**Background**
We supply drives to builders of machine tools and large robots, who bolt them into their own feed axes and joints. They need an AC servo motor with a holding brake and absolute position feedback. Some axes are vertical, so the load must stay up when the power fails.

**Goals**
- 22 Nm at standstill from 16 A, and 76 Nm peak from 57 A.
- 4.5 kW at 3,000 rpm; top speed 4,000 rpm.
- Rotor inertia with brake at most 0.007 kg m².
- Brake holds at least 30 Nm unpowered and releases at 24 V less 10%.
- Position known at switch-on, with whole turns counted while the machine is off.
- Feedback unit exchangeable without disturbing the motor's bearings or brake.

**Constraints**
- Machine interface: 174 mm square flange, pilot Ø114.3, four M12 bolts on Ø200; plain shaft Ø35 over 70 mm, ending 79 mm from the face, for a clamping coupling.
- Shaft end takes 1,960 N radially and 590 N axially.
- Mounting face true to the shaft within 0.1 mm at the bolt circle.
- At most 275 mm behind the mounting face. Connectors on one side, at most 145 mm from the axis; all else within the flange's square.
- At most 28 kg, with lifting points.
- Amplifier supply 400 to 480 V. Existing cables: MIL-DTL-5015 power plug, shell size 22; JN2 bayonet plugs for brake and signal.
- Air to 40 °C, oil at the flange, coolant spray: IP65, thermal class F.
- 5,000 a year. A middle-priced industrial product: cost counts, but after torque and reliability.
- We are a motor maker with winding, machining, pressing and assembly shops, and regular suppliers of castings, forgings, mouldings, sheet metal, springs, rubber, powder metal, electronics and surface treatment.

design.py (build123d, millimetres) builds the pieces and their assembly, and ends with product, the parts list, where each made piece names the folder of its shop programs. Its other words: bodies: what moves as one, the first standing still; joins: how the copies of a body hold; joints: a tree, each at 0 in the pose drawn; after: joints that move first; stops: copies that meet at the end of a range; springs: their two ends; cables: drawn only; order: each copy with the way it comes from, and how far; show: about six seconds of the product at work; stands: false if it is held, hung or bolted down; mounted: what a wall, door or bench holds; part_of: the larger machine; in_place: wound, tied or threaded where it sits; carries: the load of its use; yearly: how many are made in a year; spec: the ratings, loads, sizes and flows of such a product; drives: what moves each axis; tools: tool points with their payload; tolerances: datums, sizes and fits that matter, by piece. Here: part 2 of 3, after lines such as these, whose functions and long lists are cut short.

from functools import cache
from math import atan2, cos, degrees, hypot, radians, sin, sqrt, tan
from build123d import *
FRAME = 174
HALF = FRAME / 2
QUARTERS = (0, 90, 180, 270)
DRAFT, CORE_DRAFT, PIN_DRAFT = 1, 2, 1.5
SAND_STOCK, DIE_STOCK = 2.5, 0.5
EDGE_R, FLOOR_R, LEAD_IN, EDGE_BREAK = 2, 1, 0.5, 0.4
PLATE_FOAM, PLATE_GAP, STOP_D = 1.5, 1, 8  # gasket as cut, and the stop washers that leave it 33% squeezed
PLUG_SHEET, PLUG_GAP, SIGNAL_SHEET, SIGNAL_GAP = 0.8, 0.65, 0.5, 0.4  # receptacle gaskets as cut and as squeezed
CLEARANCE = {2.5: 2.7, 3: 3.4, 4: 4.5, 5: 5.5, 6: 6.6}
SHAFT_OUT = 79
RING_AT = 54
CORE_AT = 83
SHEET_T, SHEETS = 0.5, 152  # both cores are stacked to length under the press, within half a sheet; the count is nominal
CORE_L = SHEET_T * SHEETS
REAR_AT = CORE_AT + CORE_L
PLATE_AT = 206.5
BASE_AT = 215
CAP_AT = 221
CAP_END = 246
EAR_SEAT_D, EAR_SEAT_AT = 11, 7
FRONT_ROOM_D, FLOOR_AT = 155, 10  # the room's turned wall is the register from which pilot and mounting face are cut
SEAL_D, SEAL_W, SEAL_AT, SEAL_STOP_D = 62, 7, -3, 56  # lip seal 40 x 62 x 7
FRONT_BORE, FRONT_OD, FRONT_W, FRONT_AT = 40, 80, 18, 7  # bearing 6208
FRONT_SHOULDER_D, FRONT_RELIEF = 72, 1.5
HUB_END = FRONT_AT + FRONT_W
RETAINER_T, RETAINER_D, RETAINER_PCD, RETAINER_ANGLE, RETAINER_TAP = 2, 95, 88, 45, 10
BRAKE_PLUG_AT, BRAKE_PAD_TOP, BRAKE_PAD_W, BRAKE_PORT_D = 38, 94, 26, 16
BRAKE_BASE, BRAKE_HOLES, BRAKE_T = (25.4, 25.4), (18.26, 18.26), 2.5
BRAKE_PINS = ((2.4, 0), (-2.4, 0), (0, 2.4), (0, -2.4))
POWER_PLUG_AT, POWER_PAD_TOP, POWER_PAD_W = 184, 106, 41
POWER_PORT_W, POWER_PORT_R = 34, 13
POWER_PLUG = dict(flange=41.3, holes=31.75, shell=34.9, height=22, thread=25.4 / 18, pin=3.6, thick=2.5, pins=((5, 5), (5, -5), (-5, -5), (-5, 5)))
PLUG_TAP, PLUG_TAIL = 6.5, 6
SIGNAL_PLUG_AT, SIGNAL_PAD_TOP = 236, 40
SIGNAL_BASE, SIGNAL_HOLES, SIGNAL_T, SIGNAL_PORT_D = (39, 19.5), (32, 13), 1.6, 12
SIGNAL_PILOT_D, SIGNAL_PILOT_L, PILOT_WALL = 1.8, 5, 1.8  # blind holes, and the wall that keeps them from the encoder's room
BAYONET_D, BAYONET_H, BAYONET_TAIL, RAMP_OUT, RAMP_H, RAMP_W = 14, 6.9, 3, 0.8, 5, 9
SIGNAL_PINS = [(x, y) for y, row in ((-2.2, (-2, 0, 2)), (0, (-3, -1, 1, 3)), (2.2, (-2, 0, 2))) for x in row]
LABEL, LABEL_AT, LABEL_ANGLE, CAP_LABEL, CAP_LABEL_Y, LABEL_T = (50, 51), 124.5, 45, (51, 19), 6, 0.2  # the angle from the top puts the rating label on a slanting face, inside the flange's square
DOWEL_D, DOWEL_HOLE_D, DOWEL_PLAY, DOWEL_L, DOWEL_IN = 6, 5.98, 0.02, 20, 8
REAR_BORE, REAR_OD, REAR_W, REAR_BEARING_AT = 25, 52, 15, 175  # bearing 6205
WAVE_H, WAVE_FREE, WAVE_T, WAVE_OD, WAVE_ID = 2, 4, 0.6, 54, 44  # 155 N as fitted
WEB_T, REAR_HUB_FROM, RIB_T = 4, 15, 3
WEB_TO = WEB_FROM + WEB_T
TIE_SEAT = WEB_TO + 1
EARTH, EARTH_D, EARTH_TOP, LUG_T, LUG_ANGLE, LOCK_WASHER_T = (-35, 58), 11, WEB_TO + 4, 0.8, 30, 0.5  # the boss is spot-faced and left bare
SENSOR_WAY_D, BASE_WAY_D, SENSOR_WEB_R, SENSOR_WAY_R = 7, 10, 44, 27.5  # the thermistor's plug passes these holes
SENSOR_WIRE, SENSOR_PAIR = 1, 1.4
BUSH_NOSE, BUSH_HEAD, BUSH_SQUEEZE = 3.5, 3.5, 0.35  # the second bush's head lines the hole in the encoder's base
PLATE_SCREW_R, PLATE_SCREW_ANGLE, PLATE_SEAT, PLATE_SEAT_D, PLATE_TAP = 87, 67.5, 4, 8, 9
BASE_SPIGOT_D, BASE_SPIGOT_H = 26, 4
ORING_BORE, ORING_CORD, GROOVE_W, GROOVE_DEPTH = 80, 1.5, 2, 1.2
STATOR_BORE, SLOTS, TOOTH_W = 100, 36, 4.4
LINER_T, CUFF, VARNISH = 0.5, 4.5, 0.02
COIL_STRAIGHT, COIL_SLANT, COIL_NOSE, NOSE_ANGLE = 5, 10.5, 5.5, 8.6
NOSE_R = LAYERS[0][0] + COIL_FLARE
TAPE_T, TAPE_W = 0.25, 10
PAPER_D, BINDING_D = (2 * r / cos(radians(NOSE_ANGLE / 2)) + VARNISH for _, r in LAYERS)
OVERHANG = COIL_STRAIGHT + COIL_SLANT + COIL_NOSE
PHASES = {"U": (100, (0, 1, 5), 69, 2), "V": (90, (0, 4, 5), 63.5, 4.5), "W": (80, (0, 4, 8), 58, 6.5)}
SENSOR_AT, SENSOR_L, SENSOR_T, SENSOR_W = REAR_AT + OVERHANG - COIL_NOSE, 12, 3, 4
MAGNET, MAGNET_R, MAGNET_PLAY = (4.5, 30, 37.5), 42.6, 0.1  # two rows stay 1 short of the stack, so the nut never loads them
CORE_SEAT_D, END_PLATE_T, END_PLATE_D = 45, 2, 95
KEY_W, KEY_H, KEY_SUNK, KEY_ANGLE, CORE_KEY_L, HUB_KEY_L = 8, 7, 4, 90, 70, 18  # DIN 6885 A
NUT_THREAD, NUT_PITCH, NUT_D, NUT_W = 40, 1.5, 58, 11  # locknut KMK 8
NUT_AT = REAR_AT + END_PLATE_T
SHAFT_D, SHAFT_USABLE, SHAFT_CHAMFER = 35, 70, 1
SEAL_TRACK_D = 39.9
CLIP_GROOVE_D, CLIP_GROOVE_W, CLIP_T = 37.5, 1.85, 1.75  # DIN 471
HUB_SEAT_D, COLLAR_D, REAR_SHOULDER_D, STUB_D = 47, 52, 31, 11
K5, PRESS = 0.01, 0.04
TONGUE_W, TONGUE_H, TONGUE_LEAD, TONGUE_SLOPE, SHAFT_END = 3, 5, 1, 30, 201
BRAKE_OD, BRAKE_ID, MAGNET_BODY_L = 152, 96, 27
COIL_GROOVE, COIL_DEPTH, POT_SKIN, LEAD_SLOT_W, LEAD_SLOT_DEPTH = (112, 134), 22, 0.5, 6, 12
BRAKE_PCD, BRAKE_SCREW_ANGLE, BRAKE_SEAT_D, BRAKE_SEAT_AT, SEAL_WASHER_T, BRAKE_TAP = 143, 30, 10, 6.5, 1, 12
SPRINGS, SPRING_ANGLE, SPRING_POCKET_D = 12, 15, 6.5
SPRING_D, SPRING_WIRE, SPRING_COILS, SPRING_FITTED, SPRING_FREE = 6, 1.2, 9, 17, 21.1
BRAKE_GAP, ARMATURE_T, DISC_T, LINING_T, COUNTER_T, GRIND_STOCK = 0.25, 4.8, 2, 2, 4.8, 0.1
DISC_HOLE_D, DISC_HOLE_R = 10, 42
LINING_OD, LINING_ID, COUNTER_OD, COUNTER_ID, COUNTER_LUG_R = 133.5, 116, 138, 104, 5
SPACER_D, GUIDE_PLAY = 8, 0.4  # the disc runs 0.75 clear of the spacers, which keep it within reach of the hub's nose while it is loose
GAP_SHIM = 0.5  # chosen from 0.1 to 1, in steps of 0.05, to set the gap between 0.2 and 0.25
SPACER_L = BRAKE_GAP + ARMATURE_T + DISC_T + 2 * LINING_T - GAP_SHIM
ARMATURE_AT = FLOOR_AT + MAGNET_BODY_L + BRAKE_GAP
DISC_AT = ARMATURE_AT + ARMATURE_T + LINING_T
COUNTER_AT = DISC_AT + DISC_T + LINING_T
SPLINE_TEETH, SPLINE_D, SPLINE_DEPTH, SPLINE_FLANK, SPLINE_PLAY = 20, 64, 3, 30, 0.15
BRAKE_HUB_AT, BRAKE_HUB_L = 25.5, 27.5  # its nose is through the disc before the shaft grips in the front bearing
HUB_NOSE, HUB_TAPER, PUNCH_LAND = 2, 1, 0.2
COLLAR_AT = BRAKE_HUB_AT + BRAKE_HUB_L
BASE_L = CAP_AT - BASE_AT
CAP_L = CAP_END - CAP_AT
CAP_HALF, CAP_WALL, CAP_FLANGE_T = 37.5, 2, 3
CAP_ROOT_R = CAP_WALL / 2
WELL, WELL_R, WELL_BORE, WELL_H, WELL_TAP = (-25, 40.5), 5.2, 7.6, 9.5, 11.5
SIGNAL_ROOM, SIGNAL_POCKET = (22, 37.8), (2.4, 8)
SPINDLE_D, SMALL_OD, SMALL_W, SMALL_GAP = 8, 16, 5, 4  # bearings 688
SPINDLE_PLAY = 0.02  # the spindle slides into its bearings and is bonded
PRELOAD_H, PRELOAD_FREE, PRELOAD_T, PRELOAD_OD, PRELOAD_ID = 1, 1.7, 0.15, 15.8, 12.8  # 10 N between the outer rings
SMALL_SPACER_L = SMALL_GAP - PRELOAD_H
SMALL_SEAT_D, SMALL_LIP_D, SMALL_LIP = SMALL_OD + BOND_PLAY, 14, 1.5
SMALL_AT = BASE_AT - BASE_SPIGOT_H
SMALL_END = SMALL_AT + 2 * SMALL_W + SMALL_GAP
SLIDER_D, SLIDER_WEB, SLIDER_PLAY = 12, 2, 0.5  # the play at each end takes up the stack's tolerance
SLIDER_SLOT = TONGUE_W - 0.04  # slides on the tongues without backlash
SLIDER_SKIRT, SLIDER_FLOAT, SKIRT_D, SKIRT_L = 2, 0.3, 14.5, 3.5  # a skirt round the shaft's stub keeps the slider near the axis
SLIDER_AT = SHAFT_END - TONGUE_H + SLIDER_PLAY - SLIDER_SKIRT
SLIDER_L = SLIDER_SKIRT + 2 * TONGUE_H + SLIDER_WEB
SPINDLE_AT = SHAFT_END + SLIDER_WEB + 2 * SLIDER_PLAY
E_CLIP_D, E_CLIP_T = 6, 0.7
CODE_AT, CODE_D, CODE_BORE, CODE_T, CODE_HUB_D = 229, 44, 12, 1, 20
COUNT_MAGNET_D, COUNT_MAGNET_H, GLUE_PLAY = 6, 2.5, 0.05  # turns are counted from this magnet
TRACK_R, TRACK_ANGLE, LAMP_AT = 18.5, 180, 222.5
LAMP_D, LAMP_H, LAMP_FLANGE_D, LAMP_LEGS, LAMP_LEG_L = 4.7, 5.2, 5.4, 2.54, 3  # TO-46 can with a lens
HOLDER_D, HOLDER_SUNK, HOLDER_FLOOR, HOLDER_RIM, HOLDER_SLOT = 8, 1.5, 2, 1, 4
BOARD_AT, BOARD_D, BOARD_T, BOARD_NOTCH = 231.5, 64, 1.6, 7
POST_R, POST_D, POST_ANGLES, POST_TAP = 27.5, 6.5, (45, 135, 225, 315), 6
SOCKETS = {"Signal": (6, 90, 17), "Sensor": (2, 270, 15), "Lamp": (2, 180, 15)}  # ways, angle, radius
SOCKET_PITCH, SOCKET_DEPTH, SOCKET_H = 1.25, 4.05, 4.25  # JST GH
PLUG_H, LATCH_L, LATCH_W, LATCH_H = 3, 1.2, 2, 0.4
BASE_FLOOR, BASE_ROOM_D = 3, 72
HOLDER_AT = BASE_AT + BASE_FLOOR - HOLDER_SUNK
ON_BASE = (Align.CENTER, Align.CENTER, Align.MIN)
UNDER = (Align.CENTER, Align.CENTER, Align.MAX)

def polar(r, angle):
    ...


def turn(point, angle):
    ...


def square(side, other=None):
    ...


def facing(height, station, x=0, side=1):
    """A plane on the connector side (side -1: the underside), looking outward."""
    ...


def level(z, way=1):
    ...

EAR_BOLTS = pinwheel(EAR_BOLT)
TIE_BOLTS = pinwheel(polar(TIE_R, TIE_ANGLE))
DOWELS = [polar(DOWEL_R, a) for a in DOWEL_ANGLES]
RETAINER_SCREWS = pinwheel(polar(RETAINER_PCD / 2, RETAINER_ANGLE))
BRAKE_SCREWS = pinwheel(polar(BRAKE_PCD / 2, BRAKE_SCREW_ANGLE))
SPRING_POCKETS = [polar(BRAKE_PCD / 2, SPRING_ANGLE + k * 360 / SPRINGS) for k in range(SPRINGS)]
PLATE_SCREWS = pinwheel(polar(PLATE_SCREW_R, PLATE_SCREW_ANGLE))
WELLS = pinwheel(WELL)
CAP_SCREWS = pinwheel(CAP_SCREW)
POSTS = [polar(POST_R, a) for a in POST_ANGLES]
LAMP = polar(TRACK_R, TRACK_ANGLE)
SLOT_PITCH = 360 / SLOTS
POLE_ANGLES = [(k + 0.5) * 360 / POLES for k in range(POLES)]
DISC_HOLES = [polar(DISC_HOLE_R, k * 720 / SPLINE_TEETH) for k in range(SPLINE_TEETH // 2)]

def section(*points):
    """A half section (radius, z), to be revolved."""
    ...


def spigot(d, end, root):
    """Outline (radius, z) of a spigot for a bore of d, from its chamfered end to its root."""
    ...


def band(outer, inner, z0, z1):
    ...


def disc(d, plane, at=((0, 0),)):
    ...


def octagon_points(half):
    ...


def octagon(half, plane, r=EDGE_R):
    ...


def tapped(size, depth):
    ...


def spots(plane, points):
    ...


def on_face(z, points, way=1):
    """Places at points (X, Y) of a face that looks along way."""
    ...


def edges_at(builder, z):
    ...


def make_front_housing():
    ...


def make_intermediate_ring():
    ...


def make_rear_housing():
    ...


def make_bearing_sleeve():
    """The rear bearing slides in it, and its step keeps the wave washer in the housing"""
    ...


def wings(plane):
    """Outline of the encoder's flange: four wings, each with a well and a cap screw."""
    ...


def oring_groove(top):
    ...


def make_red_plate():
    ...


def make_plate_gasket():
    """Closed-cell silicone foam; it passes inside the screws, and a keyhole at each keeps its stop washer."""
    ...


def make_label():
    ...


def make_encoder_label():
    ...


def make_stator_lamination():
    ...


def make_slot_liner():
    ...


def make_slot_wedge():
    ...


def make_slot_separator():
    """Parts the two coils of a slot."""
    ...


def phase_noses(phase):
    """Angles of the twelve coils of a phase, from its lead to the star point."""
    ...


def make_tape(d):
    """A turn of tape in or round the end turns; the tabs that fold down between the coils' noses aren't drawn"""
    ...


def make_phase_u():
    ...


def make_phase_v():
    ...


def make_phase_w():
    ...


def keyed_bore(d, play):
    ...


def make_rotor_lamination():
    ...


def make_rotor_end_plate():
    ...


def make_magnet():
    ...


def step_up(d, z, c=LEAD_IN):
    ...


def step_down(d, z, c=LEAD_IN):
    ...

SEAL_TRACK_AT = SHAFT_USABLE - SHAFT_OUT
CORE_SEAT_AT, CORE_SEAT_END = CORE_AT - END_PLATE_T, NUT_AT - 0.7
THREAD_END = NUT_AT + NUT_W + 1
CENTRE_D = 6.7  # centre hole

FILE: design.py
def shaft_profile(stock=0):
    """Outline (radius, station) from the front end to the rear, with stock on the ground seats."""
    end, track, front, hub, core, rear = (d + 2 * stock for d in (SHAFT_D, SEAL_TRACK_D, FRONT_BORE + K5, HUB_SEAT_D + PRESS, CORE_SEAT_D, REAR_BORE + K5))
    return [*step_up(end, -SHAFT_OUT, SHAFT_CHAMFER + stock), (end / 2, SEAL_TRACK_AT), (SEAL_TRACK_D / 2 - 1, SEAL_TRACK_AT), (track / 2, SEAL_TRACK_AT + 2.5 * (1 + stock)),
            (track / 2, FRONT_AT - 1.5), (front / 2, FRONT_AT - 0.5), (front / 2, HUB_END), *step_up(hub, HUB_END, 0.3 + stock), (hub / 2, COLLAR_AT), *step_up(COLLAR_D, COLLAR_AT),
            *step_down(COLLAR_D, CORE_SEAT_AT), (core / 2, CORE_SEAT_AT), *step_down(core, CORE_SEAT_END, LEAD_IN + stock), (NUT_THREAD / 2, CORE_SEAT_END), *step_down(NUT_THREAD, THREAD_END, 1),
            (REAR_SHOULDER_D / 2, THREAD_END), *step_down(REAR_SHOULDER_D, REAR_BEARING_AT, 0.3), (rear / 2, REAR_BEARING_AT), *step_down(rear, REAR_BEARING_AT + REAR_W, LEAD_IN + stock),
            (STUB_D / 2, REAR_BEARING_AT + REAR_W), *step_down(STUB_D, SHAFT_END, 0.3)]


KEY_SEATS = [(HUB_SEAT_D, COLLAR_AT - 1.5 - HUB_KEY_L / 2, HUB_KEY_L), (CORE_SEAT_D, CORE_AT + CORE_L / 2, CORE_KEY_L)]
THREAD_RELIEF = (NUT_THREAD - 2.3, 3)


def key_plane(d, station):
    x, y = polar(1, KEY_ANGLE)
    return Plane((x * (d / 2 - KEY_SUNK), y * (d / 2 - KEY_SUNK), station), x_dir=(0, 0, 1), z_dir=(x, y, 0))


def tongue_cuts(z, way):
    """What is cut from both sides of a round end at z, which looks along way, to leave a tongue with its lead-ins."""
    flank = TONGUE_W / 2
    side = [(flank - TONGUE_LEAD, 0), (flank, TONGUE_LEAD / tan(radians(TONGUE_SLOPE))), (flank, TONGUE_H), (STUB_D, TONGUE_H), (STUB_D, 0)]
    with BuildPart() as cuts:
        for hand in (1, -1):
            with BuildSketch(Plane.YZ):
                Polygon(*[(hand * y, z - way * depth) for y, depth in side], align=None)
            extrude(amount=STUB_D, both=True)
    return cuts.part


def make_shaft():
    with BuildPart() as shaft:
        revolve(section((0, -SHAFT_OUT), *shaft_profile(), (0, SHAFT_END)), Axis.Z)
        # Circlip groove, thread relief, keyseats and the tongue that drives the encoder
        revolve(band(COLLAR_D, CLIP_GROOVE_D, FRONT_AT - CLIP_GROOVE_W, FRONT_AT), Axis.Z, mode=Mode.SUBTRACT)
        revolve(band(COLLAR_D, THREAD_RELIEF[0], CORE_SEAT_END, CORE_SEAT_END + THREAD_RELIEF[1]), Axis.Z, mode=Mode.SUBTRACT)
        for d, station, length in KEY_SEATS:
            with BuildSketch(key_plane(d, station)):
                SlotOverall(length, KEY_W)
            extrude(amount=KEY_H, mode=Mode.SUBTRACT)
        add(tongue_cuts(SHAFT_END, 1), mode=Mode.SUBTRACT)
        with Locations(level(-SHAFT_OUT, -1)):
            Cone(0, CENTRE_D / 2, CENTRE_D / 2 / tan(radians(30)), align=UNDER, mode=Mode.SUBTRACT)
    return shaft.part


def make_key(length):
    with BuildPart() as key:
        with BuildSketch():
            SlotOverall(length, KEY_W)
        extrude(amount=KEY_H)
        chamfer(edges_at(key, KEY_H), 0.3)
    return key.part


def make_locknut():
    with BuildPart() as nut:
        revolve(section((NUT_THREAD / 2, 0), (25, 0), (NUT_D / 2, 2.3), (NUT_D / 2, NUT_W), (NUT_THREAD / 2, NUT_W)), Axis.Z)
        with PolarLocations(NUT_D / 2, 4):
            Box(5, 6, NUT_W, align=ON_BASE, mode=Mode.SUBTRACT)
        with BuildSketch(Plane((*polar(NUT_D / 2, 45), NUT_W - 4.5), z_dir=(*polar(1, 45), 0))):
            RegularPolygon(1.5, 6, major_radius=False)
        extrude(amount=-3, mode=Mode.SUBTRACT)
    return nut.part


def make_bearing_retainer():
    with BuildPart() as retainer:
        revolve(band(RETAINER_D, FRONT_SHOULDER_D, 0, RETAINER_T), Axis.Z)
        with BuildSketch():
            with PolarLocations(RETAINER_PCD / 2 + 5, 4, RETAINER_ANGLE):
                SlotCenterToCenter(10, CLEARANCE[4])
        extrude(amount=RETAINER_T, mode=Mode.SUBTRACT)
    return retainer.part


# Brake

def make_magnet_body():
    with BuildPart() as body:
        revolve(band(BRAKE_OD, BRAKE_ID, 0, MAGNET_BODY_L), Axis.Z)
        chamfer(edges_at(body, 0), LEAD_IN)
        revolve(band(*COIL_GROOVE[::-1], MAGNET_BODY_L - COIL_DEPTH, MAGNET_BODY_L), Axis.Z, mode=Mode.SUBTRACT)
        extrude(disc(SPRING_POCKET_D, level(MAGNET_BODY_L), SPRING_POCKETS), BRAKE_GAP - SPRING_FITTED, mode=Mode.SUBTRACT)
        with Locations(*on_face(0, BRAKE_SCREWS, -1), *on_face(MAGNET_BODY_L, BRAKE_SCREWS)):
            add(tapped(5, BRAKE_TAP), mode=Mode.SUBTRACT)
        with Locations((0, BRAKE_PCD / 2, MAGNET_BODY_L)):
            Box(LEAD_SLOT_W, 14, LEAD_SLOT_DEPTH, align=UNDER, mode=Mode.SUBTRACT)
    return body.part


def coil_section():
    return band(COIL_GROOVE[1] - 2 * POT_SKIN, COIL_GROOVE[0] + 2 * POT_SKIN, POT_SKIN, COIL_DEPTH - 0.5 - POT_SKIN)


def make_brake_coil():
    """640 turns of 0.53 mm wire in layers, 19.3 ohms, drawn as one bundle"""
    with BuildPart() as coil:
        revolve(coil_section(), Axis.Z)
    return coil.part


def make_potting():
    """Resin that closes the groove over the coil and fills the gaps beside it."""
    with BuildPart() as resin:
        revolve(band(*COIL_GROOVE[::-1], POT_SKIN, COIL_DEPTH - 0.5), Axis.Z)
        revolve(coil_section(), Axis.Z, mode=Mode.SUBTRACT)
        with Locations((0, COIL_GROOVE[1] / 2, COIL_DEPTH - 7)):
            Box(LEAD_SLOT_W, 3, 4, mode=Mode.SUBTRACT)
    return resin.part


def make_coil_insulator():
    with BuildPart() as washer:
        revolve(band(COIL_GROOVE[1] - 0.4, COIL_GROOVE[0] + 0.4, 0, POT_SKIN), Axis.Z)
    return washer.part


def make_brake_spring():
    """The room that the coils take up at the fitted length"""
    with BuildPart() as spring:
        revolve(band(SPRING_D, SPRING_D - 2 * SPRING_WIRE, 0, SPRING_FITTED), Axis.Z)
    return spring.part


def make_armature():
    with BuildPart() as armature:
        with BuildSketch():
            Circle(BRAKE_OD / 2)
            Circle(BRAKE_ID / 2, mode=Mode.SUBTRACT)
            # Four notches ride on the spacers; the fifth passes the coil's leads as the brake goes in
            with Locations(*[Rot(0, 0, a) * Pos(BRAKE_PCD / 2 + 5, 0) for a in (*[BRAKE_SCREW_ANGLE + q for q in QUARTERS], 90)]):
                SlotCenterToCenter(10, SPACER_D + GUIDE_PLAY, mode=Mode.SUBTRACT)
        extrude(amount=ARMATURE_T)
    return armature.part


def spline_points(grow=0):
    """Corners of the straight-flanked spline, grown all round by grow."""
    half = SPLINE_D * sin(radians(90 / SPLINE_TEETH)) / 2 + grow / cos(radians(SPLINE_FLANK))
    lean = tan(radians(SPLINE_FLANK))
    side = [(SPLINE_D / 2 + h, half - h * lean) for h in (grow - SPLINE_DEPTH / 2, grow + SPLINE_DEPTH / 2)]
    tooth = [(r, -w) for r, w in side] + side[::-1]
    return [turn(p, KEY_ANGLE + k * 360 / SPLINE_TEETH) for k in range(SPLINE_TEETH) for p in tooth]


def spline(z, grow=0):
    with BuildSketch(level(z)) as teeth:
        Polygon(*spline_points(grow), align=None)
        fillet(teeth.vertices(), 0.5)
    return teeth.sketch


def hub_body(stock):
    """The hub with stock in its bore; its teeth taper in width and height at the nose, and its bore has a lead-in."""
    mouth = HUB_SEAT_D / 2 + LEAD_IN
    with BuildPart() as hub:
        loft([spline(0, -HUB_TAPER - PUNCH_LAND), spline(HUB_NOSE, -PUNCH_LAND)], ruled=True)
        extrude(spline(HUB_NOSE), BRAKE_HUB_L - HUB_NOSE)
        extrude(keyed_bore(HUB_SEAT_D, -2 * stock), BRAKE_HUB_L, mode=Mode.SUBTRACT)
        revolve(section((0, BRAKE_HUB_L - LEAD_IN), (mouth - LEAD_IN, BRAKE_HUB_L - LEAD_IN), (mouth, BRAKE_HUB_L), (0, BRAKE_HUB_L)), Axis.Z, mode=Mode.SUBTRACT)
    return hub.part


def make_brake_hub():
    return hub_body(0)


def make_brake_disc():
    with BuildPart() as carrier:
        extrude(disc(LINING_OD, level(0)), DISC_T)
        extrude(spline(0, SPLINE_PLAY), DISC_T, mode=Mode.SUBTRACT)
        extrude(disc(DISC_HOLE_D, level(0), DISC_HOLES), DISC_T, mode=Mode.SUBTRACT)
    return carrier.part


def make_brake_lining():
    with BuildPart() as lining:
        revolve(band(LINING_OD, LINING_ID, 0, LINING_T), Axis.Z)
    return lining.part


def counter_outline():
    with BuildSketch() as outline:
        Circle(COUNTER_OD / 2)
        with PolarLocations(BRAKE_PCD / 2 - 5, 4, BRAKE_SCREW_ANGLE):
            SlotCenterToCenter(10, 2 * COUNTER_LUG_R)
        fillet([v for v in outline.vertices() if abs(hypot(v.X, v.Y) - COUNTER_OD / 2) < 0.01 and abs(v.Y) > 1], 2)
    return outline.sketch


def make_counter_plate():
    with BuildPart() as plate:
        extrude(counter_outline(), COUNTER_T)
        Hole(COUNTER_ID / 2)
        extrude(disc(CLEARANCE[5], level(0), BRAKE_SCREWS), COUNTER_T, mode=Mode.SUBTRACT)
    return plate.part


SPACER_BORE = 5.2


def make_brake_spacer():
    with BuildPart() as spacer:
        revolve(section((SPACER_BORE / 2, 0), *step_up(SPACER_D, 0, 0.3), *step_down(SPACER_D, SPACER_L, 0.3), (SPACER_BORE / 2, SPACER_L)), Axis.Z)
    return spacer.part


# Encoder

BASE_HUB_END, POST_TOP = SMALL_END + SMALL_LIP - BASE_AT, BOARD_AT - BASE_AT


@cache
def base_casting():
    top = BASE_L + DIE_STOCK
    with BuildPart() as casting:
        extrude(wings(level(-DIE_STOCK)), top + DIE_STOCK, taper=DRAFT * 1.5)
        # Floor, bearing hub and posts for the board
        extrude(disc(BASE_ROOM_D, level(top, -1)), top - BASE_FLOOR, taper=5, mode=Mode.SUBTRACT)
        extrude(disc(BASE_SPIGOT_D - 1, level(BASE_FLOOR)), BASE_HUB_END - BASE_FLOOR, taper=CORE_DRAFT)
        extrude(disc(BASE_SPIGOT_D + 2 * DIE_STOCK + 0.3, level(-DIE_STOCK, -1)), BASE_SPIGOT_H, taper=CORE_DRAFT)
        extrude(disc(POST_D + 1, level(BASE_FLOOR), POSTS), POST_TOP + DIE_STOCK - BASE_FLOOR, taper=CORE_DRAFT)
        fillet(edges_at(casting, BASE_FLOOR), 0.6)
        extrude(disc(SMALL_OD - 2 * DIE_STOCK, level(-BASE_SPIGOT_H - DIE_STOCK)), 2 * SMALL_W + SMALL_GAP, taper=CORE_DRAFT, mode=Mode.SUBTRACT)
        with Locations((0, -SENSOR_WAY_R, -DIE_STOCK)):
            Cone(BASE_WAY_D / 2, BASE_WAY_D / 2 + 0.2, BASE_FLOOR + DIE_STOCK, align=ON_BASE, mode=Mode.SUBTRACT)
    return casting.part


BASE_SPIGOT = spigot(BASE_SPIGOT_D, -BASE_SPIGOT_H, 0)
SMALL_SEAT = [(SMALL_SEAT_D / 2 + 0.3, -BASE_SPIGOT_H), (SMALL_SEAT_D / 2, 0.3 - BASE_SPIGOT_H), (SMALL_SEAT_D / 2, SMALL_END - BASE_AT),
              (SMALL_LIP_D / 2, SMALL_END - BASE_AT), (SMALL_LIP_D / 2, BASE_HUB_END + 0.5)]


def make_encoder_base():
    with BuildPart() as base:
        add(base_casting())
        revolve(section((0, -10), (FRAME, -10), (FRAME, 0), *BASE_SPIGOT[::-1], *SMALL_SEAT, (SMALL_LIP_D / 2, POST_TOP), (BASE_ROOM_D / 2 - 1, POST_TOP), (BASE_ROOM_D / 2 - 1, BASE_L),
                        (FRAME, BASE_L), (FRAME, 30), (0, 30)), Axis.Z, mode=Mode.SUBTRACT)
        revolve(oring_groove(BASE_L), Axis.Z, mode=Mode.SUBTRACT)
        extrude(disc(CLEARANCE[4], level(0), WELLS), BASE_L, mode=Mode.SUBTRACT)
        extrude(disc(3, level(0), CAP_SCREWS), BASE_L, mode=Mode.SUBTRACT)
        with Locations(*on_face(POST_TOP, POSTS)):
            add(tapped(2.5, POST_TAP), mode=Mode.SUBTRACT)
        extrude(disc(HOLDER_D + GLUE_PLAY, level(BASE_FLOOR), [LAMP]), -HOLDER_SUNK, mode=Mode.SUBTRACT)
    return base.part


def make_lamp_holder():
    """Centres the lamp under the tracks, and keeps its can, legs and joints off the base"""
    seat = LAMP_AT - HOLDER_AT
    with BuildPart() as holder:
        Cylinder(HOLDER_D / 2, HOLDER_SUNK, align=ON_BASE)
        chamfer(edges_at(holder, 0), 0.3)
        extrude(disc(HOLDER_D, level(HOLDER_SUNK)), seat + HOLDER_RIM - HOLDER_SUNK, taper=DRAFT)
        extrude(disc(LAMP_FLANGE_D + GLUE_PLAY, level(seat)), HOLDER_RIM, mode=Mode.SUBTRACT)
        with BuildSketch(level(HOLDER_FLOOR)):
            with Locations((HOLDER_D / 2, 0)):
                SlotCenterToCenter(HOLDER_D, HOLDER_SLOT)
        extrude(amount=seat, taper=-DRAFT, mode=Mode.SUBTRACT)
    return holder.part


def cap_room():
    """What the cap's core forms."""
    depth = CAP_L - CAP_WALL
    with BuildPart() as core:
        with BuildSketch() as inside:
            Polygon(*octagon_points(CAP_HALF - CAP_WALL), align=None)
            Rectangle(*SIGNAL_ROOM, align=(Align.CENTER, Align.MIN))
            fillet(inside.vertices(), 1)
        extrude(amount=depth, taper=DRAFT)
        fillet(edges_at(core, depth), 0.5)
        # Two ribs stay, in which the pilot holes end blind
        rib = SIGNAL_PILOT_D + 2 * PILOT_WALL
        with BuildSketch(level(SIGNAL_PLUG_AT - CAP_AT - (SIGNAL_HOLES[1] + rib) / 2)):
            with Locations(*[(way * SIGNAL_HOLES[0] / 2, SIGNAL_PAD_TOP - SIGNAL_PILOT_L - PILOT_WALL) for way in (1, -1)]):
                RectangleRounded(rib, rib, 1, align=(Align.CENTER, Align.MIN))
        extrude(amount=depth, taper=-DRAFT, mode=Mode.SUBTRACT)
    return core.part


def signal_seat():
    """The room over the seat of the signal receptacle, which the cap's slide keeps free."""
    with BuildPart() as seat:
        with BuildSketch(facing(SIGNAL_PAD_TOP, CAP_FLANGE_T)):
            Rectangle(SIGNAL_BASE[0] + 0.6, CAP_L, align=(Align.CENTER, Align.MAX))
        extrude(amount=50)
        fillet(edges_at(seat, CAP_FLANGE_T).sort_by(Axis.Y)[0], CAP_ROOT_R)
    return seat.part


def signal_cores():
    """The pins on that slide: the port, four pilot holes, and two blind pockets that thin the ribs."""
    pad = facing(SIGNAL_PAD_TOP, SIGNAL_PLUG_AT - CAP_AT)
    with BuildPart() as cores:
        extrude(disc(SIGNAL_PORT_D, pad), -4, taper=DRAFT)
        extrude(disc(SIGNAL_PILOT_D, pad, square(*SIGNAL_HOLES)), -SIGNAL_PILOT_L)
        with BuildSketch(pad):
            with GridLocations(SIGNAL_HOLES[0], 0, 2, 1):
                RectangleRounded(*SIGNAL_POCKET, 1)
        extrude(amount=-SIGNAL_PILOT_L, taper=DRAFT)
    return cores.part


def make_encoder_cap():
    wall = CAP_L - CAP_FLANGE_T
    with BuildPart() as tower:
        # A screw well, open toward the cap, whose walls run out as gussets
        u, v = turn(WELL, -135)
        with BuildSketch(level(CAP_FLANGE_T)):
            with Locations((u - 10, v)):
                SlotCenterToCenter(20, 2 * WELL_R)
        extrude(amount=wall, taper=DRAFT / 2)
        with BuildSketch(level(CAP_FLANGE_T)):
            with Locations((u - 12, v)):
                SlotCenterToCenter(24, WELL_BORE + 0.1)
        extrude(amount=wall, taper=-DRAFT / 2, mode=Mode.SUBTRACT)
        with BuildSketch(Plane.XZ):
            Polygon((CAP_HALF - 1.5, 0), (u + 8, 0), (u + 8, WELL_H), (u + 2.5, WELL_H), (CAP_HALF - 1.5, CAP_L - 1), align=None)
        extrude(amount=30, both=True, mode=Mode.INTERSECT)
    with BuildPart() as cap:
        extrude(octagon(CAP_HALF, level(0), 3), CAP_L, taper=DRAFT)
        fillet(edges_at(cap, CAP_L), 1)
        with BuildSketch(facing(SIGNAL_PAD_TOP, 0)) as pad:
            end = SIGNAL_BASE[0] / 2
            root = end + CAP_L * tan(radians(DRAFT / 2))
            Polygon((-root, 0), (-end, -CAP_L), (end, -CAP_L), (root, 0), align=None)
            fillet(pad.vertices().group_by(Axis.Y)[0], 3)
        extrude(amount=-9)
        extrude(wings(level(0)), CAP_FLANGE_T, taper=DRAFT)
        # A blend where the walls stand on the flange
        fillet(cap.faces().filter_by(Plane.XY).sort_by(Axis.Z)[1].inner_wires()[0].edges(), CAP_ROOT_R)
        with PolarLocations(0, 4, 135):
            add(tower.part)
        add(cap_room(), mode=Mode.SUBTRACT)
        add(signal_seat(), mode=Mode.SUBTRACT)
        add(signal_cores(), mode=Mode.SUBTRACT)
        extrude(disc(WELL_BORE, level(0), WELLS), CAP_FLANGE_T, mode=Mode.SUBTRACT)
        with Locations(*on_face(CAP_FLANGE_T, CAP_SCREWS)):
            CounterSinkHole(CLEARANCE[3] / 2, 3.4, CAP_FLANGE_T, 90)
    return cap.part


def spindle_profile():
    """Outline (radius, z) from the tongue to the hub of the code disc."""
    z = lambda station: station - SPINDLE_AT
    d = SPINDLE_D - SPINDLE_PLAY
    return [*step_up(d, 0, 0.3), (d / 2, z(SMALL_END)), (5, z(SMALL_END)), (5, z(SMALL_END) + SMALL_LIP + 1), (CODE_HUB_D / 2, z(SMALL_END) + SMALL_LIP + 1), (CODE_HUB_D / 2, z(CODE_AT)),
            (CODE_BORE / 2 - 0.025, z(CODE_AT)), *step_down(CODE_BORE - 0.05, z(CODE_AT) + CODE_T, 0.3)]


def make_encoder_spindle():
    with BuildPart() as spindle:
        revolve(section((0, 0), *spindle_profile(), (0, spindle_profile()[-1][1])), Axis.Z)
        groove = SMALL_AT - SPINDLE_AT
        revolve(band(CODE_HUB_D, E_CLIP_D, groove - E_CLIP_T, groove + 0.05), Axis.Z, mode=Mode.SUBTRACT)
        add(tongue_cuts(0, -1), mode=Mode.SUBTRACT)
        extrude(disc(COUNT_MAGNET_D + GLUE_PLAY, level(spindle_profile()[-1][1])), -COUNT_MAGNET_H, mode=Mode.SUBTRACT)
    return spindle.part


def make_bearing_spacer():
    with BuildPart() as spacer:
        revolve(band(SMALL_OD - 0.1, SMALL_LIP_D, 0, SMALL_SPACER_L), Axis.Z)
    return spacer.part


def slot_lead(width):
    """How deep the lead-in of a slider's slot of this width runs."""
    return (TONGUE_W / 2 + LEAD_IN - width / 2) / tan(radians(TONGUE_SLOPE))


def slider_body(width, depth, taper=0):
    """The Oldham slider with its skirt, and crossed slots of this size, each with its lead-in; as moulded, their flanks taper."""
    lean, mouth, skirt = tan(radians(DRAFT)), TONGUE_W / 2 + LEAD_IN, STUB_D / 2 + SLIDER_FLOAT
    floor = width / 2 - (depth - slot_lead(width)) * tan(radians(taper))
    with BuildPart() as slider:
        revolve(section((0, SLIDER_SKIRT), (skirt, SLIDER_SKIRT), (skirt, LEAD_IN), (skirt + LEAD_IN, 0), (SKIRT_D / 2 - SKIRT_L * lean, 0), (SKIRT_D / 2, SKIRT_L), (SLIDER_D / 2, SKIRT_L),
                        (SLIDER_D / 2 - (SLIDER_L - SKIRT_L) * lean, SLIDER_L), (0, SLIDER_L)), Axis.Z)
        for plane, z, way in ((Plane.XZ, SLIDER_SKIRT, 1), (Plane.YZ, SLIDER_L, -1)):
            side = [(mouth, z - way * SLIDER_SKIRT), (mouth, z), (width / 2, z + way * slot_lead(width)), (floor, z + way * depth)]
            with BuildSketch(plane):
                Polygon(*side, *[(-x, y) for x, y in side[::-1]], align=None)
            extrude(amount=SLIDER_D, both=True, mode=Mode.SUBTRACT)
    return slider.part

def make_coupling_slider():
    return slider_body(SLIDER_SLOT, TONGUE_H)


def make_code_disc():
    with BuildPart() as glass:
        revolve(band(CODE_D, CODE_BORE, 0, CODE_T), Axis.Z)
    return glass.part


def make_count_magnet():
    with BuildPart() as magnet:
        Cylinder(COUNT_MAGNET_D / 2, COUNT_MAGNET_H, align=ON_BASE)
        chamfer(magnet.edges().filter_by(GeomType.CIRCLE), 0.2)
    return magnet.part


def make_encoder_board():
    with BuildPart() as board:
        with BuildSketch():
            Circle(BOARD_D / 2)
            with Locations((0, -BOARD_D / 2), (-BOARD_D / 2, 0)):
                Circle(BOARD_NOTCH, mode=Mode.SUBTRACT)
            with Locations(*POSTS):
                Circle(CLEARANCE[2.5] / 2, mode=Mode.SUBTRACT)
        extrude(amount=BOARD_T)
    return board.part


def plug_gasket(size, holes, port, screw, sheet):
    with BuildPart() as gasket:
        with BuildSketch():
            RectangleRounded(*size, 3)
            Circle(port / 2, mode=Mode.SUBTRACT)
            with Locations(*square(*holes)):
                Circle(screw / 2, mode=Mode.SUBTRACT)
        extrude(amount=sheet)
    return gasket.part


def make_power_gasket():
    return plug_gasket([POWER_PLUG["flange"]] * 2, [POWER_PLUG["holes"]], POWER_PORT_W, 3.2, PLUG_SHEET)


def make_brake_gasket():
    return plug_gasket(BRAKE_BASE, BRAKE_HOLES, BRAKE_PORT_D, 3.2, PLUG_SHEET)


def make_signal_gasket():
    return plug_gasket(SIGNAL_BASE, SIGNAL_HOLES, SIGNAL_PORT_D, 2.4, SIGNAL_SHEET)


# Bought parts

def make_receptacle(flange, holes, shell, height, thread, pin, thick, pins):
    """A box-mount receptacle: shell and insert are one body, the thread is plain ridges and the crimp contacts are rods"""
    r, bore = shell / 2, shell / 2 - 1.7
    crests = int((height - thick - 2) / thread)
    ridges = [p for k in range(crests) for p in ((r - 0.6 * thread, height - 1 - (crests - k) * thread), (r, height - 1 - (crests - k - 0.5) * thread))]
    with BuildPart() as plug:
        with BuildSketch():
            RectangleRounded(flange, flange, 3)
            with Locations(*square(holes)):
                Circle(1.6, mode=Mode.SUBTRACT)
        extrude(amount=thick)
        revolve(section((0, -2), (bore - 1.5, -2), (bore - 1.5, 0), (r - 0.6 * thread, 0), *ridges, (r - 0.6 * thread, height - 1), (r - 0.6 * thread, height), (bore, height), (bore, thick), (0, thick)), Axis.Z)
        with Locations((0, -bore, thick)):
            Box(pin / 2, pin * 0.7, height - thick - 1, align=ON_BASE)
        with Locations(*[(x, y, -PLUG_TAIL) for x, y in pins]):
            Cylinder(pin / 2, PLUG_TAIL + height * 0.8, align=ON_BASE)
        fillet(edges_at(plug, height * 0.8), pin * 0.4)
    return plug.part


def make_bayonet_receptacle(base, holes, hole_d, thick, pins):
    """Shell, insert and crimp contacts as one body"""
    r, top = BAYONET_D / 2, thick + BAYONET_H
    with BuildPart() as ramps:
        revolve(band(BAYONET_D + 2 * RAMP_OUT, BAYONET_D - 1, thick, thick + RAMP_H), Axis.Z)
        for plane in (Plane.XZ, Plane.YZ):
            with BuildSketch(plane):
                Polygon((-0.7, thick + 1), (0.7, thick + 1), (RAMP_W / 2, thick + RAMP_H), (-RAMP_W / 2, thick + RAMP_H), align=None)
            extrude(amount=BAYONET_D, both=True, mode=Mode.SUBTRACT)
    with BuildPart() as plug:
        with BuildSketch():
            RectangleRounded(*base, 3)
            with Locations(*square(*holes)):
                Circle(hole_d / 2, mode=Mode.SUBTRACT)
        extrude(amount=thick)
        revolve(section((0, -1.5), (r - 1.5, -1.5), (r - 1.5, 0), (r, 0), (r, top), (r - 1, top), (r - 1, thick), (0, thick)), Axis.Z)
        add(ramps.part)
        with Locations(*[(x, y, -BAYONET_TAIL) for x, y in pins]):
            Cylinder(0.4, BAYONET_TAIL + top - 1.5, align=ON_BASE)
    return plug.part


# Bore, outside, width, and the inner ring's outside
FRONT_BEARING, REAR_BEARING, SMALL_BEARING = (FRONT_BORE, FRONT_OD, FRONT_W, 52.6), (REAR_BORE, REAR_OD, REAR_W, 33.6), (SPINDLE_D, SMALL_OD, SMALL_W, 10.6)


def ball_track(bore, outside, width):
    """Pitch radius and ball radius."""
    return (bore + outside) / 4, (outside - bore) * 0.145


def raceway(bore, outside, width, play=0):
    pitch, ball = ball_track(bore, outside, width)
    with BuildSketch(Plane.XZ) as track:
        with Locations((pitch, width / 2)):
            Circle(ball + play)
    return track.sketch


def make_inner_ring(bore, outside, width, land):
    with BuildPart() as ring:
        c = width / 18
        revolve(section((bore / 2, c), (bore / 2 + c, 0), (land / 2, 0), (land / 2, width), (bore / 2 + c, width), (bore / 2, width - c)), Axis.Z)
        revolve(raceway(bore, outside, width, 0.03), Axis.Z, mode=Mode.SUBTRACT)
    return ring.part


def make_outer_ring(bore, outside, width, land):
    """The outer ring with its seals and its row of balls, as one body"""
    lip, shield = land / 2 + 0.1, (outside + bore - land) / 2
    with BuildPart() as ring:
        revolve(section((lip, 0.3), (shield, 0.3), (shield, 0), *step_up(outside, 0, width / 18), *step_down(outside, width, width / 18),
                        (shield, width), (shield, width - 0.3), (lip, width - 0.3)), Axis.Z)
        revolve(raceway(bore, outside, width), Axis.Z)
    return ring.part


def make_shaft_seal():
    """Its lip and garter spring face the oil outside, at z = 0; a dust lip behind keeps a fill of grease. Rubber, steel ring and spring as one body"""
    lip, r, web = SEAL_TRACK_D / 2, SEAL_D / 2, SEAL_W - 1.8
    with BuildPart() as seal:
        revolve(section((lip + 0.1, SEAL_W), (lip + 0.1, SEAL_W - 0.4), (lip + 1.2, web + 0.2), (lip, 3), (lip, 2.6), (lip + 1, 0.8), (lip + 3.6, 1), (lip + 3.6, 3), (lip + 2.2, 3.6), (lip + 2.5, web),
                        (r - 1.8, web), (r - 1.8, 0), (r, 0), *step_down(SEAL_D, SEAL_W, 0.8)), Axis.Z)
    return seal.part


def make_circlip():
    with BuildPart() as clip:
        with BuildSketch():
            with Locations((0, -0.9)):
                Circle(CLIP_GROOVE_D / 2 + 3.5)
            with Locations((-4, 22), (4, 22)):
                Circle(3)
                Circle(1.25, mode=Mode.SUBTRACT)
            Circle(CLIP_GROOVE_D / 2, mode=Mode.SUBTRACT)
            Rectangle(2.5, 30, align=(Align.CENTER, Align.MIN), mode=Mode.SUBTRACT)
        extrude(amount=CLIP_T)
    return clip.part


def make_e_clip():
    with BuildPart() as clip:
        with BuildSketch():
            Circle(6)
            Circle(E_CLIP_D / 2, mode=Mode.SUBTRACT)
            Rectangle(8, 5.3, align=(Align.MIN, Align.CENTER), mode=Mode.SUBTRACT)
        extrude(amount=E_CLIP_T)
    return clip.part


def make_wave_washer(outside, bore, thickness, height):
    """Three waves, as fitted."""
    rise = (height - thickness) / 2
    with BuildPart() as washer:
        cuts = []
        for a in range(0, 61, 10):
            with BuildSketch(Plane.XZ.rotated((0, 0, a)), mode=Mode.PRIVATE) as cut:
                with Locations(((outside + bore) / 4, height / 2 + rise * cos(radians(3 * a)))):
                    Rectangle((outside - bore) / 2, thickness)
            cuts.append(cut.sketch)
        sixth = loft(cuts, ruled=True, mode=Mode.PRIVATE)
        with PolarLocations(0, 3):
            add([sixth, sixth.mirror(Plane.XZ)])
    return washer.part


def make_dowel():
    with BuildPart() as dowel:
        Cylinder(DOWEL_D / 2, DOWEL_L, align=ON_BASE)
        chamfer(dowel.edges().filter_by(GeomType.CIRCLE), 0.6)
    return dowel.part


def make_oring():
    with BuildPart() as ring:
        Torus((ORING_BORE + ORING_CORD) / 2, ORING_CORD / 2)
    return ring.part


def make_cap_screw(d, length):
    head, key = {4: (7, 3), 5: (8.5, 4), 6: (10, 5)}[d]
    with BuildPart() as screw:
        revolve(section((0, -length), *step_up(d, -length, 0.12 * d), (d / 2, 0), (head / 2, 0), *step_down(head, d, 0.09 * d), (0, d)), Axis.Z)
        with BuildSketch(level(d)):
            RegularPolygon(key / 2, 6, major_radius=False)
        extrude(amount=-0.55 * d, mode=Mode.SUBTRACT)
    return screw.part


def make_button_screw(length):
    d, head, rim, height, key = 5, 9.5, 0.4, 2.75, 3
    with BuildPart() as screw:
        with BuildSketch(Plane.XZ):
            with BuildLine():
                Polyline((key * 0.65, height), (0, height), (0, -length), *step_up(d, -length, 0.12 * d), (d / 2, 0), (head / 2, 0), (head / 2, rim))
                RadiusArc((head / 2, rim), (key * 0.65, height), -d)
            make_face()
        revolve(axis=Axis.Z)
        with BuildSketch(level(height)):
            RegularPolygon(key / 2, 6, major_radius=False)
        extrude(amount=-0.6 * height, mode=Mode.SUBTRACT)
    return screw.part


def make_pan_screw(d, length, tip=0.12):
    head, height = {2.2: (4.2, 1.8), 2.5: (5, 2.1), 3: (5.6, 2.4), 4: (8, 3.1)}[d]
    with BuildPart() as screw:
        revolve(section((0, -length), *step_up(d, -length, tip * d), (d / 2, 0), (head / 2, 0), (head / 2, height), (0, height)), Axis.Z)
        fillet(edges_at(screw, height), 0.55 * height)
        with Locations(Pos(0, 0, height), Pos(0, 0, height) * Rot(0, 0, 90)):
            Box(0.55 * head, 0.13 * head, 0.6 * height, align=UNDER, mode=Mode.SUBTRACT)
    return screw.part


def make_countersunk_screw():
    with BuildPart() as screw:
        revolve(section((0, -8), *step_up(3, -8, 0.3), (1.5, -1.86), (3.36, 0), (0, 0)), Axis.Z)
        with BuildSketch():
            RegularPolygon(1, 6, major_radius=False)
        extrude(amount=-1.3, mode=Mode.SUBTRACT)
    return screw.part


def make_lamp():
    """The lens gives a parallel beam, so that the tracks cast sharp shadows on the receiver."""
    with BuildPart() as lamp:
        Cylinder(LAMP_FLANGE_D / 2, 0.5, align=ON_BASE)
        Cylinder(LAMP_D / 2, LAMP_H, align=ON_BASE)
        fillet(edges_at(lamp, LAMP_H), 1.4)
        with GridLocations(0, LAMP_LEGS, 1, 2):
            Cylinder(0.25, LAMP_LEG_L, align=UNDER)
    return lamp.part


def make_thermistor():
    """The bead and its double sleeve, which carries the leads 10 clear of the copper, as one body"""
    end = SENSOR_WEB_R + SENSOR_T / 2 - NOSE_R
    outer = [(0, 0), (0, COIL_NOSE - 1.5), (end, SENSOR_L - 1), (end, SENSOR_L)]
    inner = [(-SENSOR_T, 0), (-SENSOR_T, COIL_NOSE - 3), (end - SENSOR_T, SENSOR_L - 2.5), (end - SENSOR_T, SENSOR_L)]
    with BuildPart() as sleeve:
        extrude(section(*outer, *inner[::-1]), SENSOR_W / 2, both=True)
    return sleeve.part


def make_socket(ways):
    """A side-entry socket whose mouth looks along +X, with a window for the plug's latch."""
    with BuildPart() as socket:
        Box(SOCKET_DEPTH, (ways - 1) * SOCKET_PITCH + 4.5, SOCKET_H, align=ON_BASE)
        with Locations((1, 0, SOCKET_H / 2)):
            Box(SOCKET_DEPTH, (ways - 1) * SOCKET_PITCH + 2.5, PLUG_H, mode=Mode.SUBTRACT)
        with Locations((0, 0, SOCKET_H)):
            Box(LATCH_L + 0.2, LATCH_W + 0.2, SOCKET_H / 2, align=UNDER, mode=Mode.SUBTRACT)
    return socket.part


def make_plug(ways):
    """The latch is drawn as a barb, without its release lever"""
    top = (SOCKET_H + PLUG_H) / 2
    with BuildPart() as plug:
        with Locations((1 - SOCKET_DEPTH / 2, 0, SOCKET_H / 2)):
            Box(5.7, (ways - 1) * SOCKET_PITCH + 2.5, PLUG_H, align=(Align.MIN, Align.CENTER, Align.CENTER))
        extrude(section((-LATCH_L / 2, top), (LATCH_L / 2, top), (LATCH_L / 2, top + LATCH_H)), LATCH_W / 2, both=True)
    return plug.part


def make_washer(outside, bore, thickness):
    with BuildPart() as washer:
        revolve(band(outside, bore, 0, thickness), Axis.Z)
    return washer.part


def make_lead_bush():
    """Slit to both holes, it goes round the leads after their plug has passed, and shuts the wall against dust."""
    r, nose = SENSOR_WAY_D / 2, -WEB_T - BUSH_NOSE
    with BuildPart() as bush:
        revolve(section((0, nose), (r - 0.6, nose), (r + 0.7, -WEB_T - 0.5), (r + 0.7, -WEB_T), (r + BUSH_SQUEEZE, -WEB_T), (r + BUSH_SQUEEZE, 0),
                        (r + 1.2, 0), (r + 0.5, BUSH_HEAD), (0, BUSH_HEAD)), Axis.Z)
        with BuildSketch(level(BUSH_HEAD)):
            with GridLocations(SENSOR_PAIR, 0, 2, 1):
                Circle(SENSOR_WIRE / 2)
            with Locations((-SENSOR_PAIR / 2, 0)):
                Rectangle(SENSOR_WAY_D, 0.1, align=(Align.MIN, Align.CENTER))
        extrude(amount=nose - BUSH_HEAD, mode=Mode.SUBTRACT)
    return bush.part


def make_earth_lug():
    with BuildPart() as lug:
        with BuildSketch():
            Circle(4)
            Rectangle(8, 4, align=(Align.MIN, Align.CENTER))
            Circle(2.15, mode=Mode.SUBTRACT)
        extrude(amount=LUG_T)
        with Locations(Plane((6, 0, 2.1), z_dir=(1, 0, 0))):
            Cylinder(2, 5, align=ON_BASE)
    return lug.part


MOTOR = Plane((0, 0, HALF), x_dir=(0, 1, 0), z_dir=(1, 0, 0)).location


def at(station, angle=0, r=0):
    return MOTOR * Rot(0, 0, angle) * Pos(r, 0, station)


def each(station, points, way=1):
    return [MOTOR * place for place in on_face(station, points, way)]


def on_pad(height, station, points=((0, 0),)):
    return [MOTOR * place for place in spots(facing(height, station), points)]


def socket_place(name):
    return at(BOARD_AT + BOARD_T, *SOCKETS[name][1:])


if __name__ == "__main__":
    stator_sheet, rotor_sheet, liner, wedge, magnet = make_stator_lamination(), make_rotor_lamination(), make_slot_liner(), make_slot_wedge(), make_magnet()
    separator, paper, binding, button, serrated = make_slot_separator(), make_tape(PAPER_D), make_tape(BINDING_D), make_button_screw(25), make_washer(8, 4.3, LOCK_WASHER_T)
    end_plate, lining, spacer, spring, dowel, oring = make_rotor_end_plate(), make_brake_lining(), make_brake_spacer(), make_brake_spring(), make_dowel(), make_oring()
    m6x60, m6x130, m5x12, m4x10, m4x12, m4x16 = (make_cap_screw(*size) for size in ((6, 60), (6, 130), (5, 12), (4, 10), (4, 12), (4, 16)))
    m3x8, m25x6, tapping, m3_sunk = make_pan_screw(3, 8), make_pan_screw(2.5, 6), make_pan_screw(2.2, 6.5, 0.4), make_countersunk_screw()
    small_inner, small_outer, bush = make_inner_ring(*SMALL_BEARING), make_outer_ring(*SMALL_BEARING), make_lead_bush()
    stop, shim, bonded_seal = make_washer(STOP_D, 4.05, PLATE_GAP), make_washer(SPACER_D, 5.05, GAP_SHIM), make_washer(9, 5.7, SEAL_WASHER_T)
    slots = [k * SLOT_PITCH for k in range(SLOTS)]
    sheets = [CORE_AT + k * SHEET_T for k in range(SHEETS)]
    assembly = Compound(children=[
        at(0) * make_front_housing(),  # Front housing-1
        at(RING_AT) * make_intermediate_ring(),  # Intermediate ring-1
        *[at(z) * stator_sheet for z in sheets],  # Stator lamination
        *[at(CORE_AT - CUFF, a) * liner for a in slots],  # Slot liner
        *[at(CORE_AT - CUFF, a) * wedge for a in slots],  # Slot wedge
        *[at(CORE_AT - CUFF, a) * separator for a in slots],  # Slot separator
        at(CORE_AT) * make_phase_u(),  # Phase U winding-1
        at(CORE_AT) * make_phase_v(),  # Phase V winding-1
        at(CORE_AT) * make_phase_w(),  # Phase W winding-1
        *[at(z + way * (OVERHANG - COIL_NOSE - TAPE_W / 2)) * paper for z, way in ((CORE_AT, -1), (REAR_AT, 1))],  # Phase paper
        *[at(z + way * (OVERHANG - 1.5 - TAPE_W / 2)) * binding for z, way in ((CORE_AT, -1), (REAR_AT, 1))],  # Binding tape
        at(SENSOR_AT, 270, NOSE_R) * make_thermistor(),  # Thermistor-1
        *[place * dowel for z in (CORE_AT - DOWEL_IN, REAR_AT + DOWEL_IN - DOWEL_L) for place in each(z, DOWELS)],  # Dowel
        at(REAR_AT) * make_rear_housing(),  # Rear housing-1
        *[place * m6x60 for place in each(EAR_SEAT_AT, EAR_BOLTS, -1)],  # Housing bolt
        *[place * m6x130 for place in each(REAR_AT + TIE_SEAT, TIE_BOLTS)],  # Tie bolt
        at(0, LABEL_ANGLE) * facing(HALF, LABEL_AT).location * make_label(),  # Rating label-1
        at(0) * make_shaft(),  # Shaft-1
        *[at(z) * rotor_sheet for z in sheets],  # Rotor lamination
        *[at(z) * end_plate for z in (CORE_SEAT_AT, REAR_AT)],  # Rotor end plate
        *[at(CORE_AT + CORE_L / 2 + row * MAGNET[2], a, MAGNET_R + MAGNET_PLAY / 2) * magnet for row in (-1, 0) for a in POLE_ANGLES],  # Magnet
        MOTOR * key_plane(*KEY_SEATS[0][:2]).location * make_key(HUB_KEY_L),  # Hub key-1
        MOTOR * key_plane(*KEY_SEATS[1][:2]).location * make_key(CORE_KEY_L),  # Core key-1
        at(NUT_AT) * make_locknut(),  # Locknut-1
        at(FRONT_AT) * make_inner_ring(*FRONT_BEARING),  # Front bearing inner ring-1
        at(FRONT_AT) * make_outer_ring(*FRONT_BEARING),  # Front bearing outer ring-1
        at(FRONT_AT - CLIP_T) * make_circlip(),  # Circlip-1
        at(SEAL_AT) * make_shaft_seal(),  # Shaft seal-1
        at(HUB_END) * make_bearing_retainer(),  # Bearing retainer-1
        *[place * m4x10 for place in each(HUB_END + RETAINER_T, RETAINER_SCREWS)],  # Retainer screw
        at(REAR_BEARING_AT) * make_inner_ring(*REAR_BEARING),  # Rear bearing inner ring-1
        at(REAR_BEARING_AT) * make_outer_ring(*REAR_BEARING),  # Rear bearing outer ring-1
        at(REAR_BEARING_AT + REAR_W) * make_wave_washer(WAVE_OD, WAVE_ID, WAVE_T, WAVE_H),  # Wave washer-1
        at(REAR_AT + REAR_HUB_FROM) * make_bearing_sleeve(),  # Bearing sleeve-1
        at(FLOOR_AT) * make_magnet_body(),  # Magnet body-1
        at(FLOOR_AT + MAGNET_BODY_L - COIL_DEPTH) * make_coil_insulator(),  # Coil insulator-1
        at(FLOOR_AT + MAGNET_BODY_L - COIL_DEPTH) * make_brake_coil(),  # Brake coil-1
        at(FLOOR_AT + MAGNET_BODY_L - COIL_DEPTH) * make_potting(),  # Potting-1
        *[place * spring for place in each(ARMATURE_AT - SPRING_FITTED, SPRING_POCKETS)],  # Brake spring
        at(ARMATURE_AT) * make_armature(),  # Armature-1
        at(DISC_AT) * make_brake_disc(),  # Brake disc-1
        *[at(z) * lining for z in (DISC_AT - LINING_T, DISC_AT + DISC_T)],  # Brake lining
        at(COUNTER_AT) * make_counter_plate(),  # Counter plate-1
        *[place * spacer for place in each(FLOOR_AT + MAGNET_BODY_L, BRAKE_SCREWS)],  # Brake spacer
        *[place * shim for place in each(COUNTER_AT - GAP_SHIM, BRAKE_SCREWS)],  # Gap shim
        *[place * button for place in each(COUNTER_AT + COUNTER_T, BRAKE_SCREWS)],  # Counter plate screw
        *[place * bonded_seal for place in each(BRAKE_SEAT_AT, BRAKE_SCREWS, -1)],  # Sealing washer
        *[place * m5x12 for place in each(BRAKE_SEAT_AT - SEAL_WASHER_T, BRAKE_SCREWS, -1)],  # Brake screw
        at(BRAKE_HUB_AT) * make_brake_hub(),  # Brake hub-1
        on_pad(BRAKE_PAD_TOP, BRAKE_PLUG_AT)[0] * make_brake_gasket(),  # Brake gasket-1
        on_pad(BRAKE_PAD_TOP + PLUG_GAP, BRAKE_PLUG_AT)[0] * make_bayonet_receptacle(BRAKE_BASE, BRAKE_HOLES, 3.2, BRAKE_T, BRAKE_PINS),  # Brake receptacle-1
        on_pad(POWER_PAD_TOP, POWER_PLUG_AT)[0] * make_power_gasket(),  # Power gasket-1
        on_pad(POWER_PAD_TOP + PLUG_GAP, POWER_PLUG_AT)[0] * make_receptacle(**POWER_PLUG),  # Power receptacle-1
        *[place * m3x8 for place in on_pad(BRAKE_PAD_TOP + PLUG_GAP + BRAKE_T, BRAKE_PLUG_AT, square(*BRAKE_HOLES))],  # Receptacle screw
        *[place * m3x8 for place in on_pad(POWER_PAD_TOP + PLUG_GAP + POWER_PLUG["thick"], POWER_PLUG_AT, square(POWER_PLUG["holes"]))],  # Receptacle screw
        each(REAR_AT + EARTH_TOP + LOCK_WASHER_T, [EARTH])[0] * Rot(0, 0, LUG_ANGLE) * make_earth_lug(),  # Earth lug-1
        *[each(REAR_AT + EARTH_TOP + z, [EARTH])[0] * serrated for z in (0, LOCK_WASHER_T + LUG_T)],  # Earth washer
        each(REAR_AT + EARTH_TOP + LUG_T + 2 * LOCK_WASHER_T, [EARTH])[0] * make_pan_screw(4, 8),  # Earth screw-1
        each(REAR_AT + WEB_TO, [(0, -SENSOR_WEB_R)])[0] * bush,  # Lead bush-1
        each(BASE_AT, [(0, -SENSOR_WAY_R)])[0] * bush,  # Lead bush-2
        at(PLATE_AT - (PLATE_GAP + PLATE_FOAM) / 2) * make_plate_gasket(),  # Plate gasket-1
        *[place * stop for place in each(PLATE_AT - PLATE_GAP, PLATE_SCREWS)],  # Stop washer
        at(PLATE_AT) * make_red_plate(),  # Red plate-1
        *[place * m4x12 for place in each(PLATE_AT + PLATE_SEAT, PLATE_SCREWS)],  # Plate screw
        *[at(z - GROOVE_DEPTH / 2) * oring for z in (BASE_AT, CAP_AT)],  # O ring
        at(SLIDER_AT, 90) * make_coupling_slider(),  # Coupling slider-1
        at(BASE_AT) * make_encoder_base(),  # Encoder base-1
        *[at(z) * small_inner for z in (SMALL_AT, SMALL_END - SMALL_W)],  # Encoder bearing inner ring
        *[at(z) * small_outer for z in (SMALL_AT, SMALL_END - SMALL_W)],  # Encoder bearing outer ring
        at(SMALL_AT + SMALL_W) * make_wave_washer(PRELOAD_OD, PRELOAD_ID, PRELOAD_T, PRELOAD_H),  # Preload washer-1
        at(SMALL_AT + SMALL_W + PRELOAD_H) * make_bearing_spacer(),  # Bearing spacer-1
        at(SPINDLE_AT, 90) * make_encoder_spindle(),  # Encoder spindle-1
        at(SMALL_AT - E_CLIP_T) * make_e_clip(),  # Spindle clip-1
        at(CODE_AT) * make_code_disc(),  # Code disc-1
        at(CODE_AT + CODE_T - COUNT_MAGNET_H) * make_count_magnet(),  # Count magnet-1
        at(HOLDER_AT, TRACK_ANGLE, TRACK_R) * make_lamp_holder(),  # Lamp holder-1
        at(LAMP_AT, TRACK_ANGLE, TRACK_R) * make_lamp(),  # Encoder lamp-1
        at(BOARD_AT) * make_encoder_board(),  # Encoder board-1
        *[place * m25x6 for place in each(BOARD_AT + BOARD_T, POSTS)],  # Board screw
        socket_place("Signal") * make_socket(6),  # Signal socket-1
        socket_place("Signal") * make_plug(6),  # Signal plug-1
        *[socket_place(name) * make_socket(2) for name in ("Sensor", "Lamp")],  # Two way socket
        *[socket_place(name) * make_plug(2) for name in ("Sensor", "Lamp")],  # Two way plug
        at(CAP_AT) * make_encoder_cap(),  # Encoder cap-1
        at(CAP_END) * Pos(0, CAP_LABEL_Y) * make_encoder_label(),  # Encoder label-1
        *[place * m3_sunk for place in each(CAP_AT + CAP_FLANGE_T, CAP_SCREWS)],  # Cap screw
        *[place * m4x16 for place in each(CAP_AT, WELLS)],  # Encoder screw
        on_pad(SIGNAL_PAD_TOP, SIGNAL_PLUG_AT)[0] * make_signal_gasket(),  # Signal gasket-1
        on_pad(SIGNAL_PAD_TOP + SIGNAL_GAP, SIGNAL_PLUG_AT)[0] * make_bayonet_receptacle(SIGNAL_BASE, SIGNAL_HOLES, 2.4, SIGNAL_T, SIGNAL_PINS),  # Signal receptacle-1
        *[place * tapping for place in on_pad(SIGNAL_PAD_TOP + SIGNAL_GAP + SIGNAL_T, SIGNAL_PLUG_AT, square(*SIGNAL_HOLES))],  # Signal screw
    ])


def point(x, y, station):
    """A point of the motor's frame in the product's."""
    return [station, x, y + HALF]


def way(x, y, z):
    return [z, x, y]


def copies(name, count, first=1):
    return [f"{name}-{k}" for k in range(first, first + count)]


def made(name, material, finish, **more):
    return {name: {"folder": name.lower().replace(" ", "_"), "material": material, "finish": finish, **more}}


def bought(name, what, finish=None, **more):
    return {name: {"bought": what, **({"finish": finish} if finish else {}), **more}}


def lead(d, colour, *stations):
    """A wire through (x, y, station, direction) of the motor's frame."""
    return {"d": d, "finish": f"{colour} plastic", "through": [["stator", point(x, y, z), way(*heading)] for x, y, z, heading in stations]}


def fits(*seats):
    """Round seats about a piece's axis, each (diameter, z, band)."""
    return {"features": [{"at": [d / 2, 0, z], "size": size} for d, z, size in seats]}


def put(names, side, travel):
    return {"put": names if isinstance(names, list) else [names], "from": side, "travel": travel}


FRONT, REAR, TOP = [-1, 0, 0], [1, 0, 0], [0, 0, 1]
UP, DOWN, BACK = (0, 1, 0), (0, -1, 0), (0, 0, 1)
POWER_WIRE, LOOP_R, LOOP_TURN = 2.7, 3.4, (10, -4)  # 2.5 mm2 in ETFE; bend and centre of the signal leads' loop
STATOR_SHEETS, ROTOR_SHEETS = copies("Stator lamination", SHEETS), copies("Rotor lamination", SHEETS)
WINDINGS = [f"Phase {p} winding-1" for p in PHASES]
BLACK, RED = "#161618 paint", "#d4242a"


def phase_end(phase, last):
    """Where a phase's start or finish ends."""
    r, height = PHASES[phase][2:]
    angle = phase_noses(phase)[-last] + (2 * last - 1) * NOSE_ANGLE / 4
    return *polar(r, angle), REAR_AT + OVERHANG + height
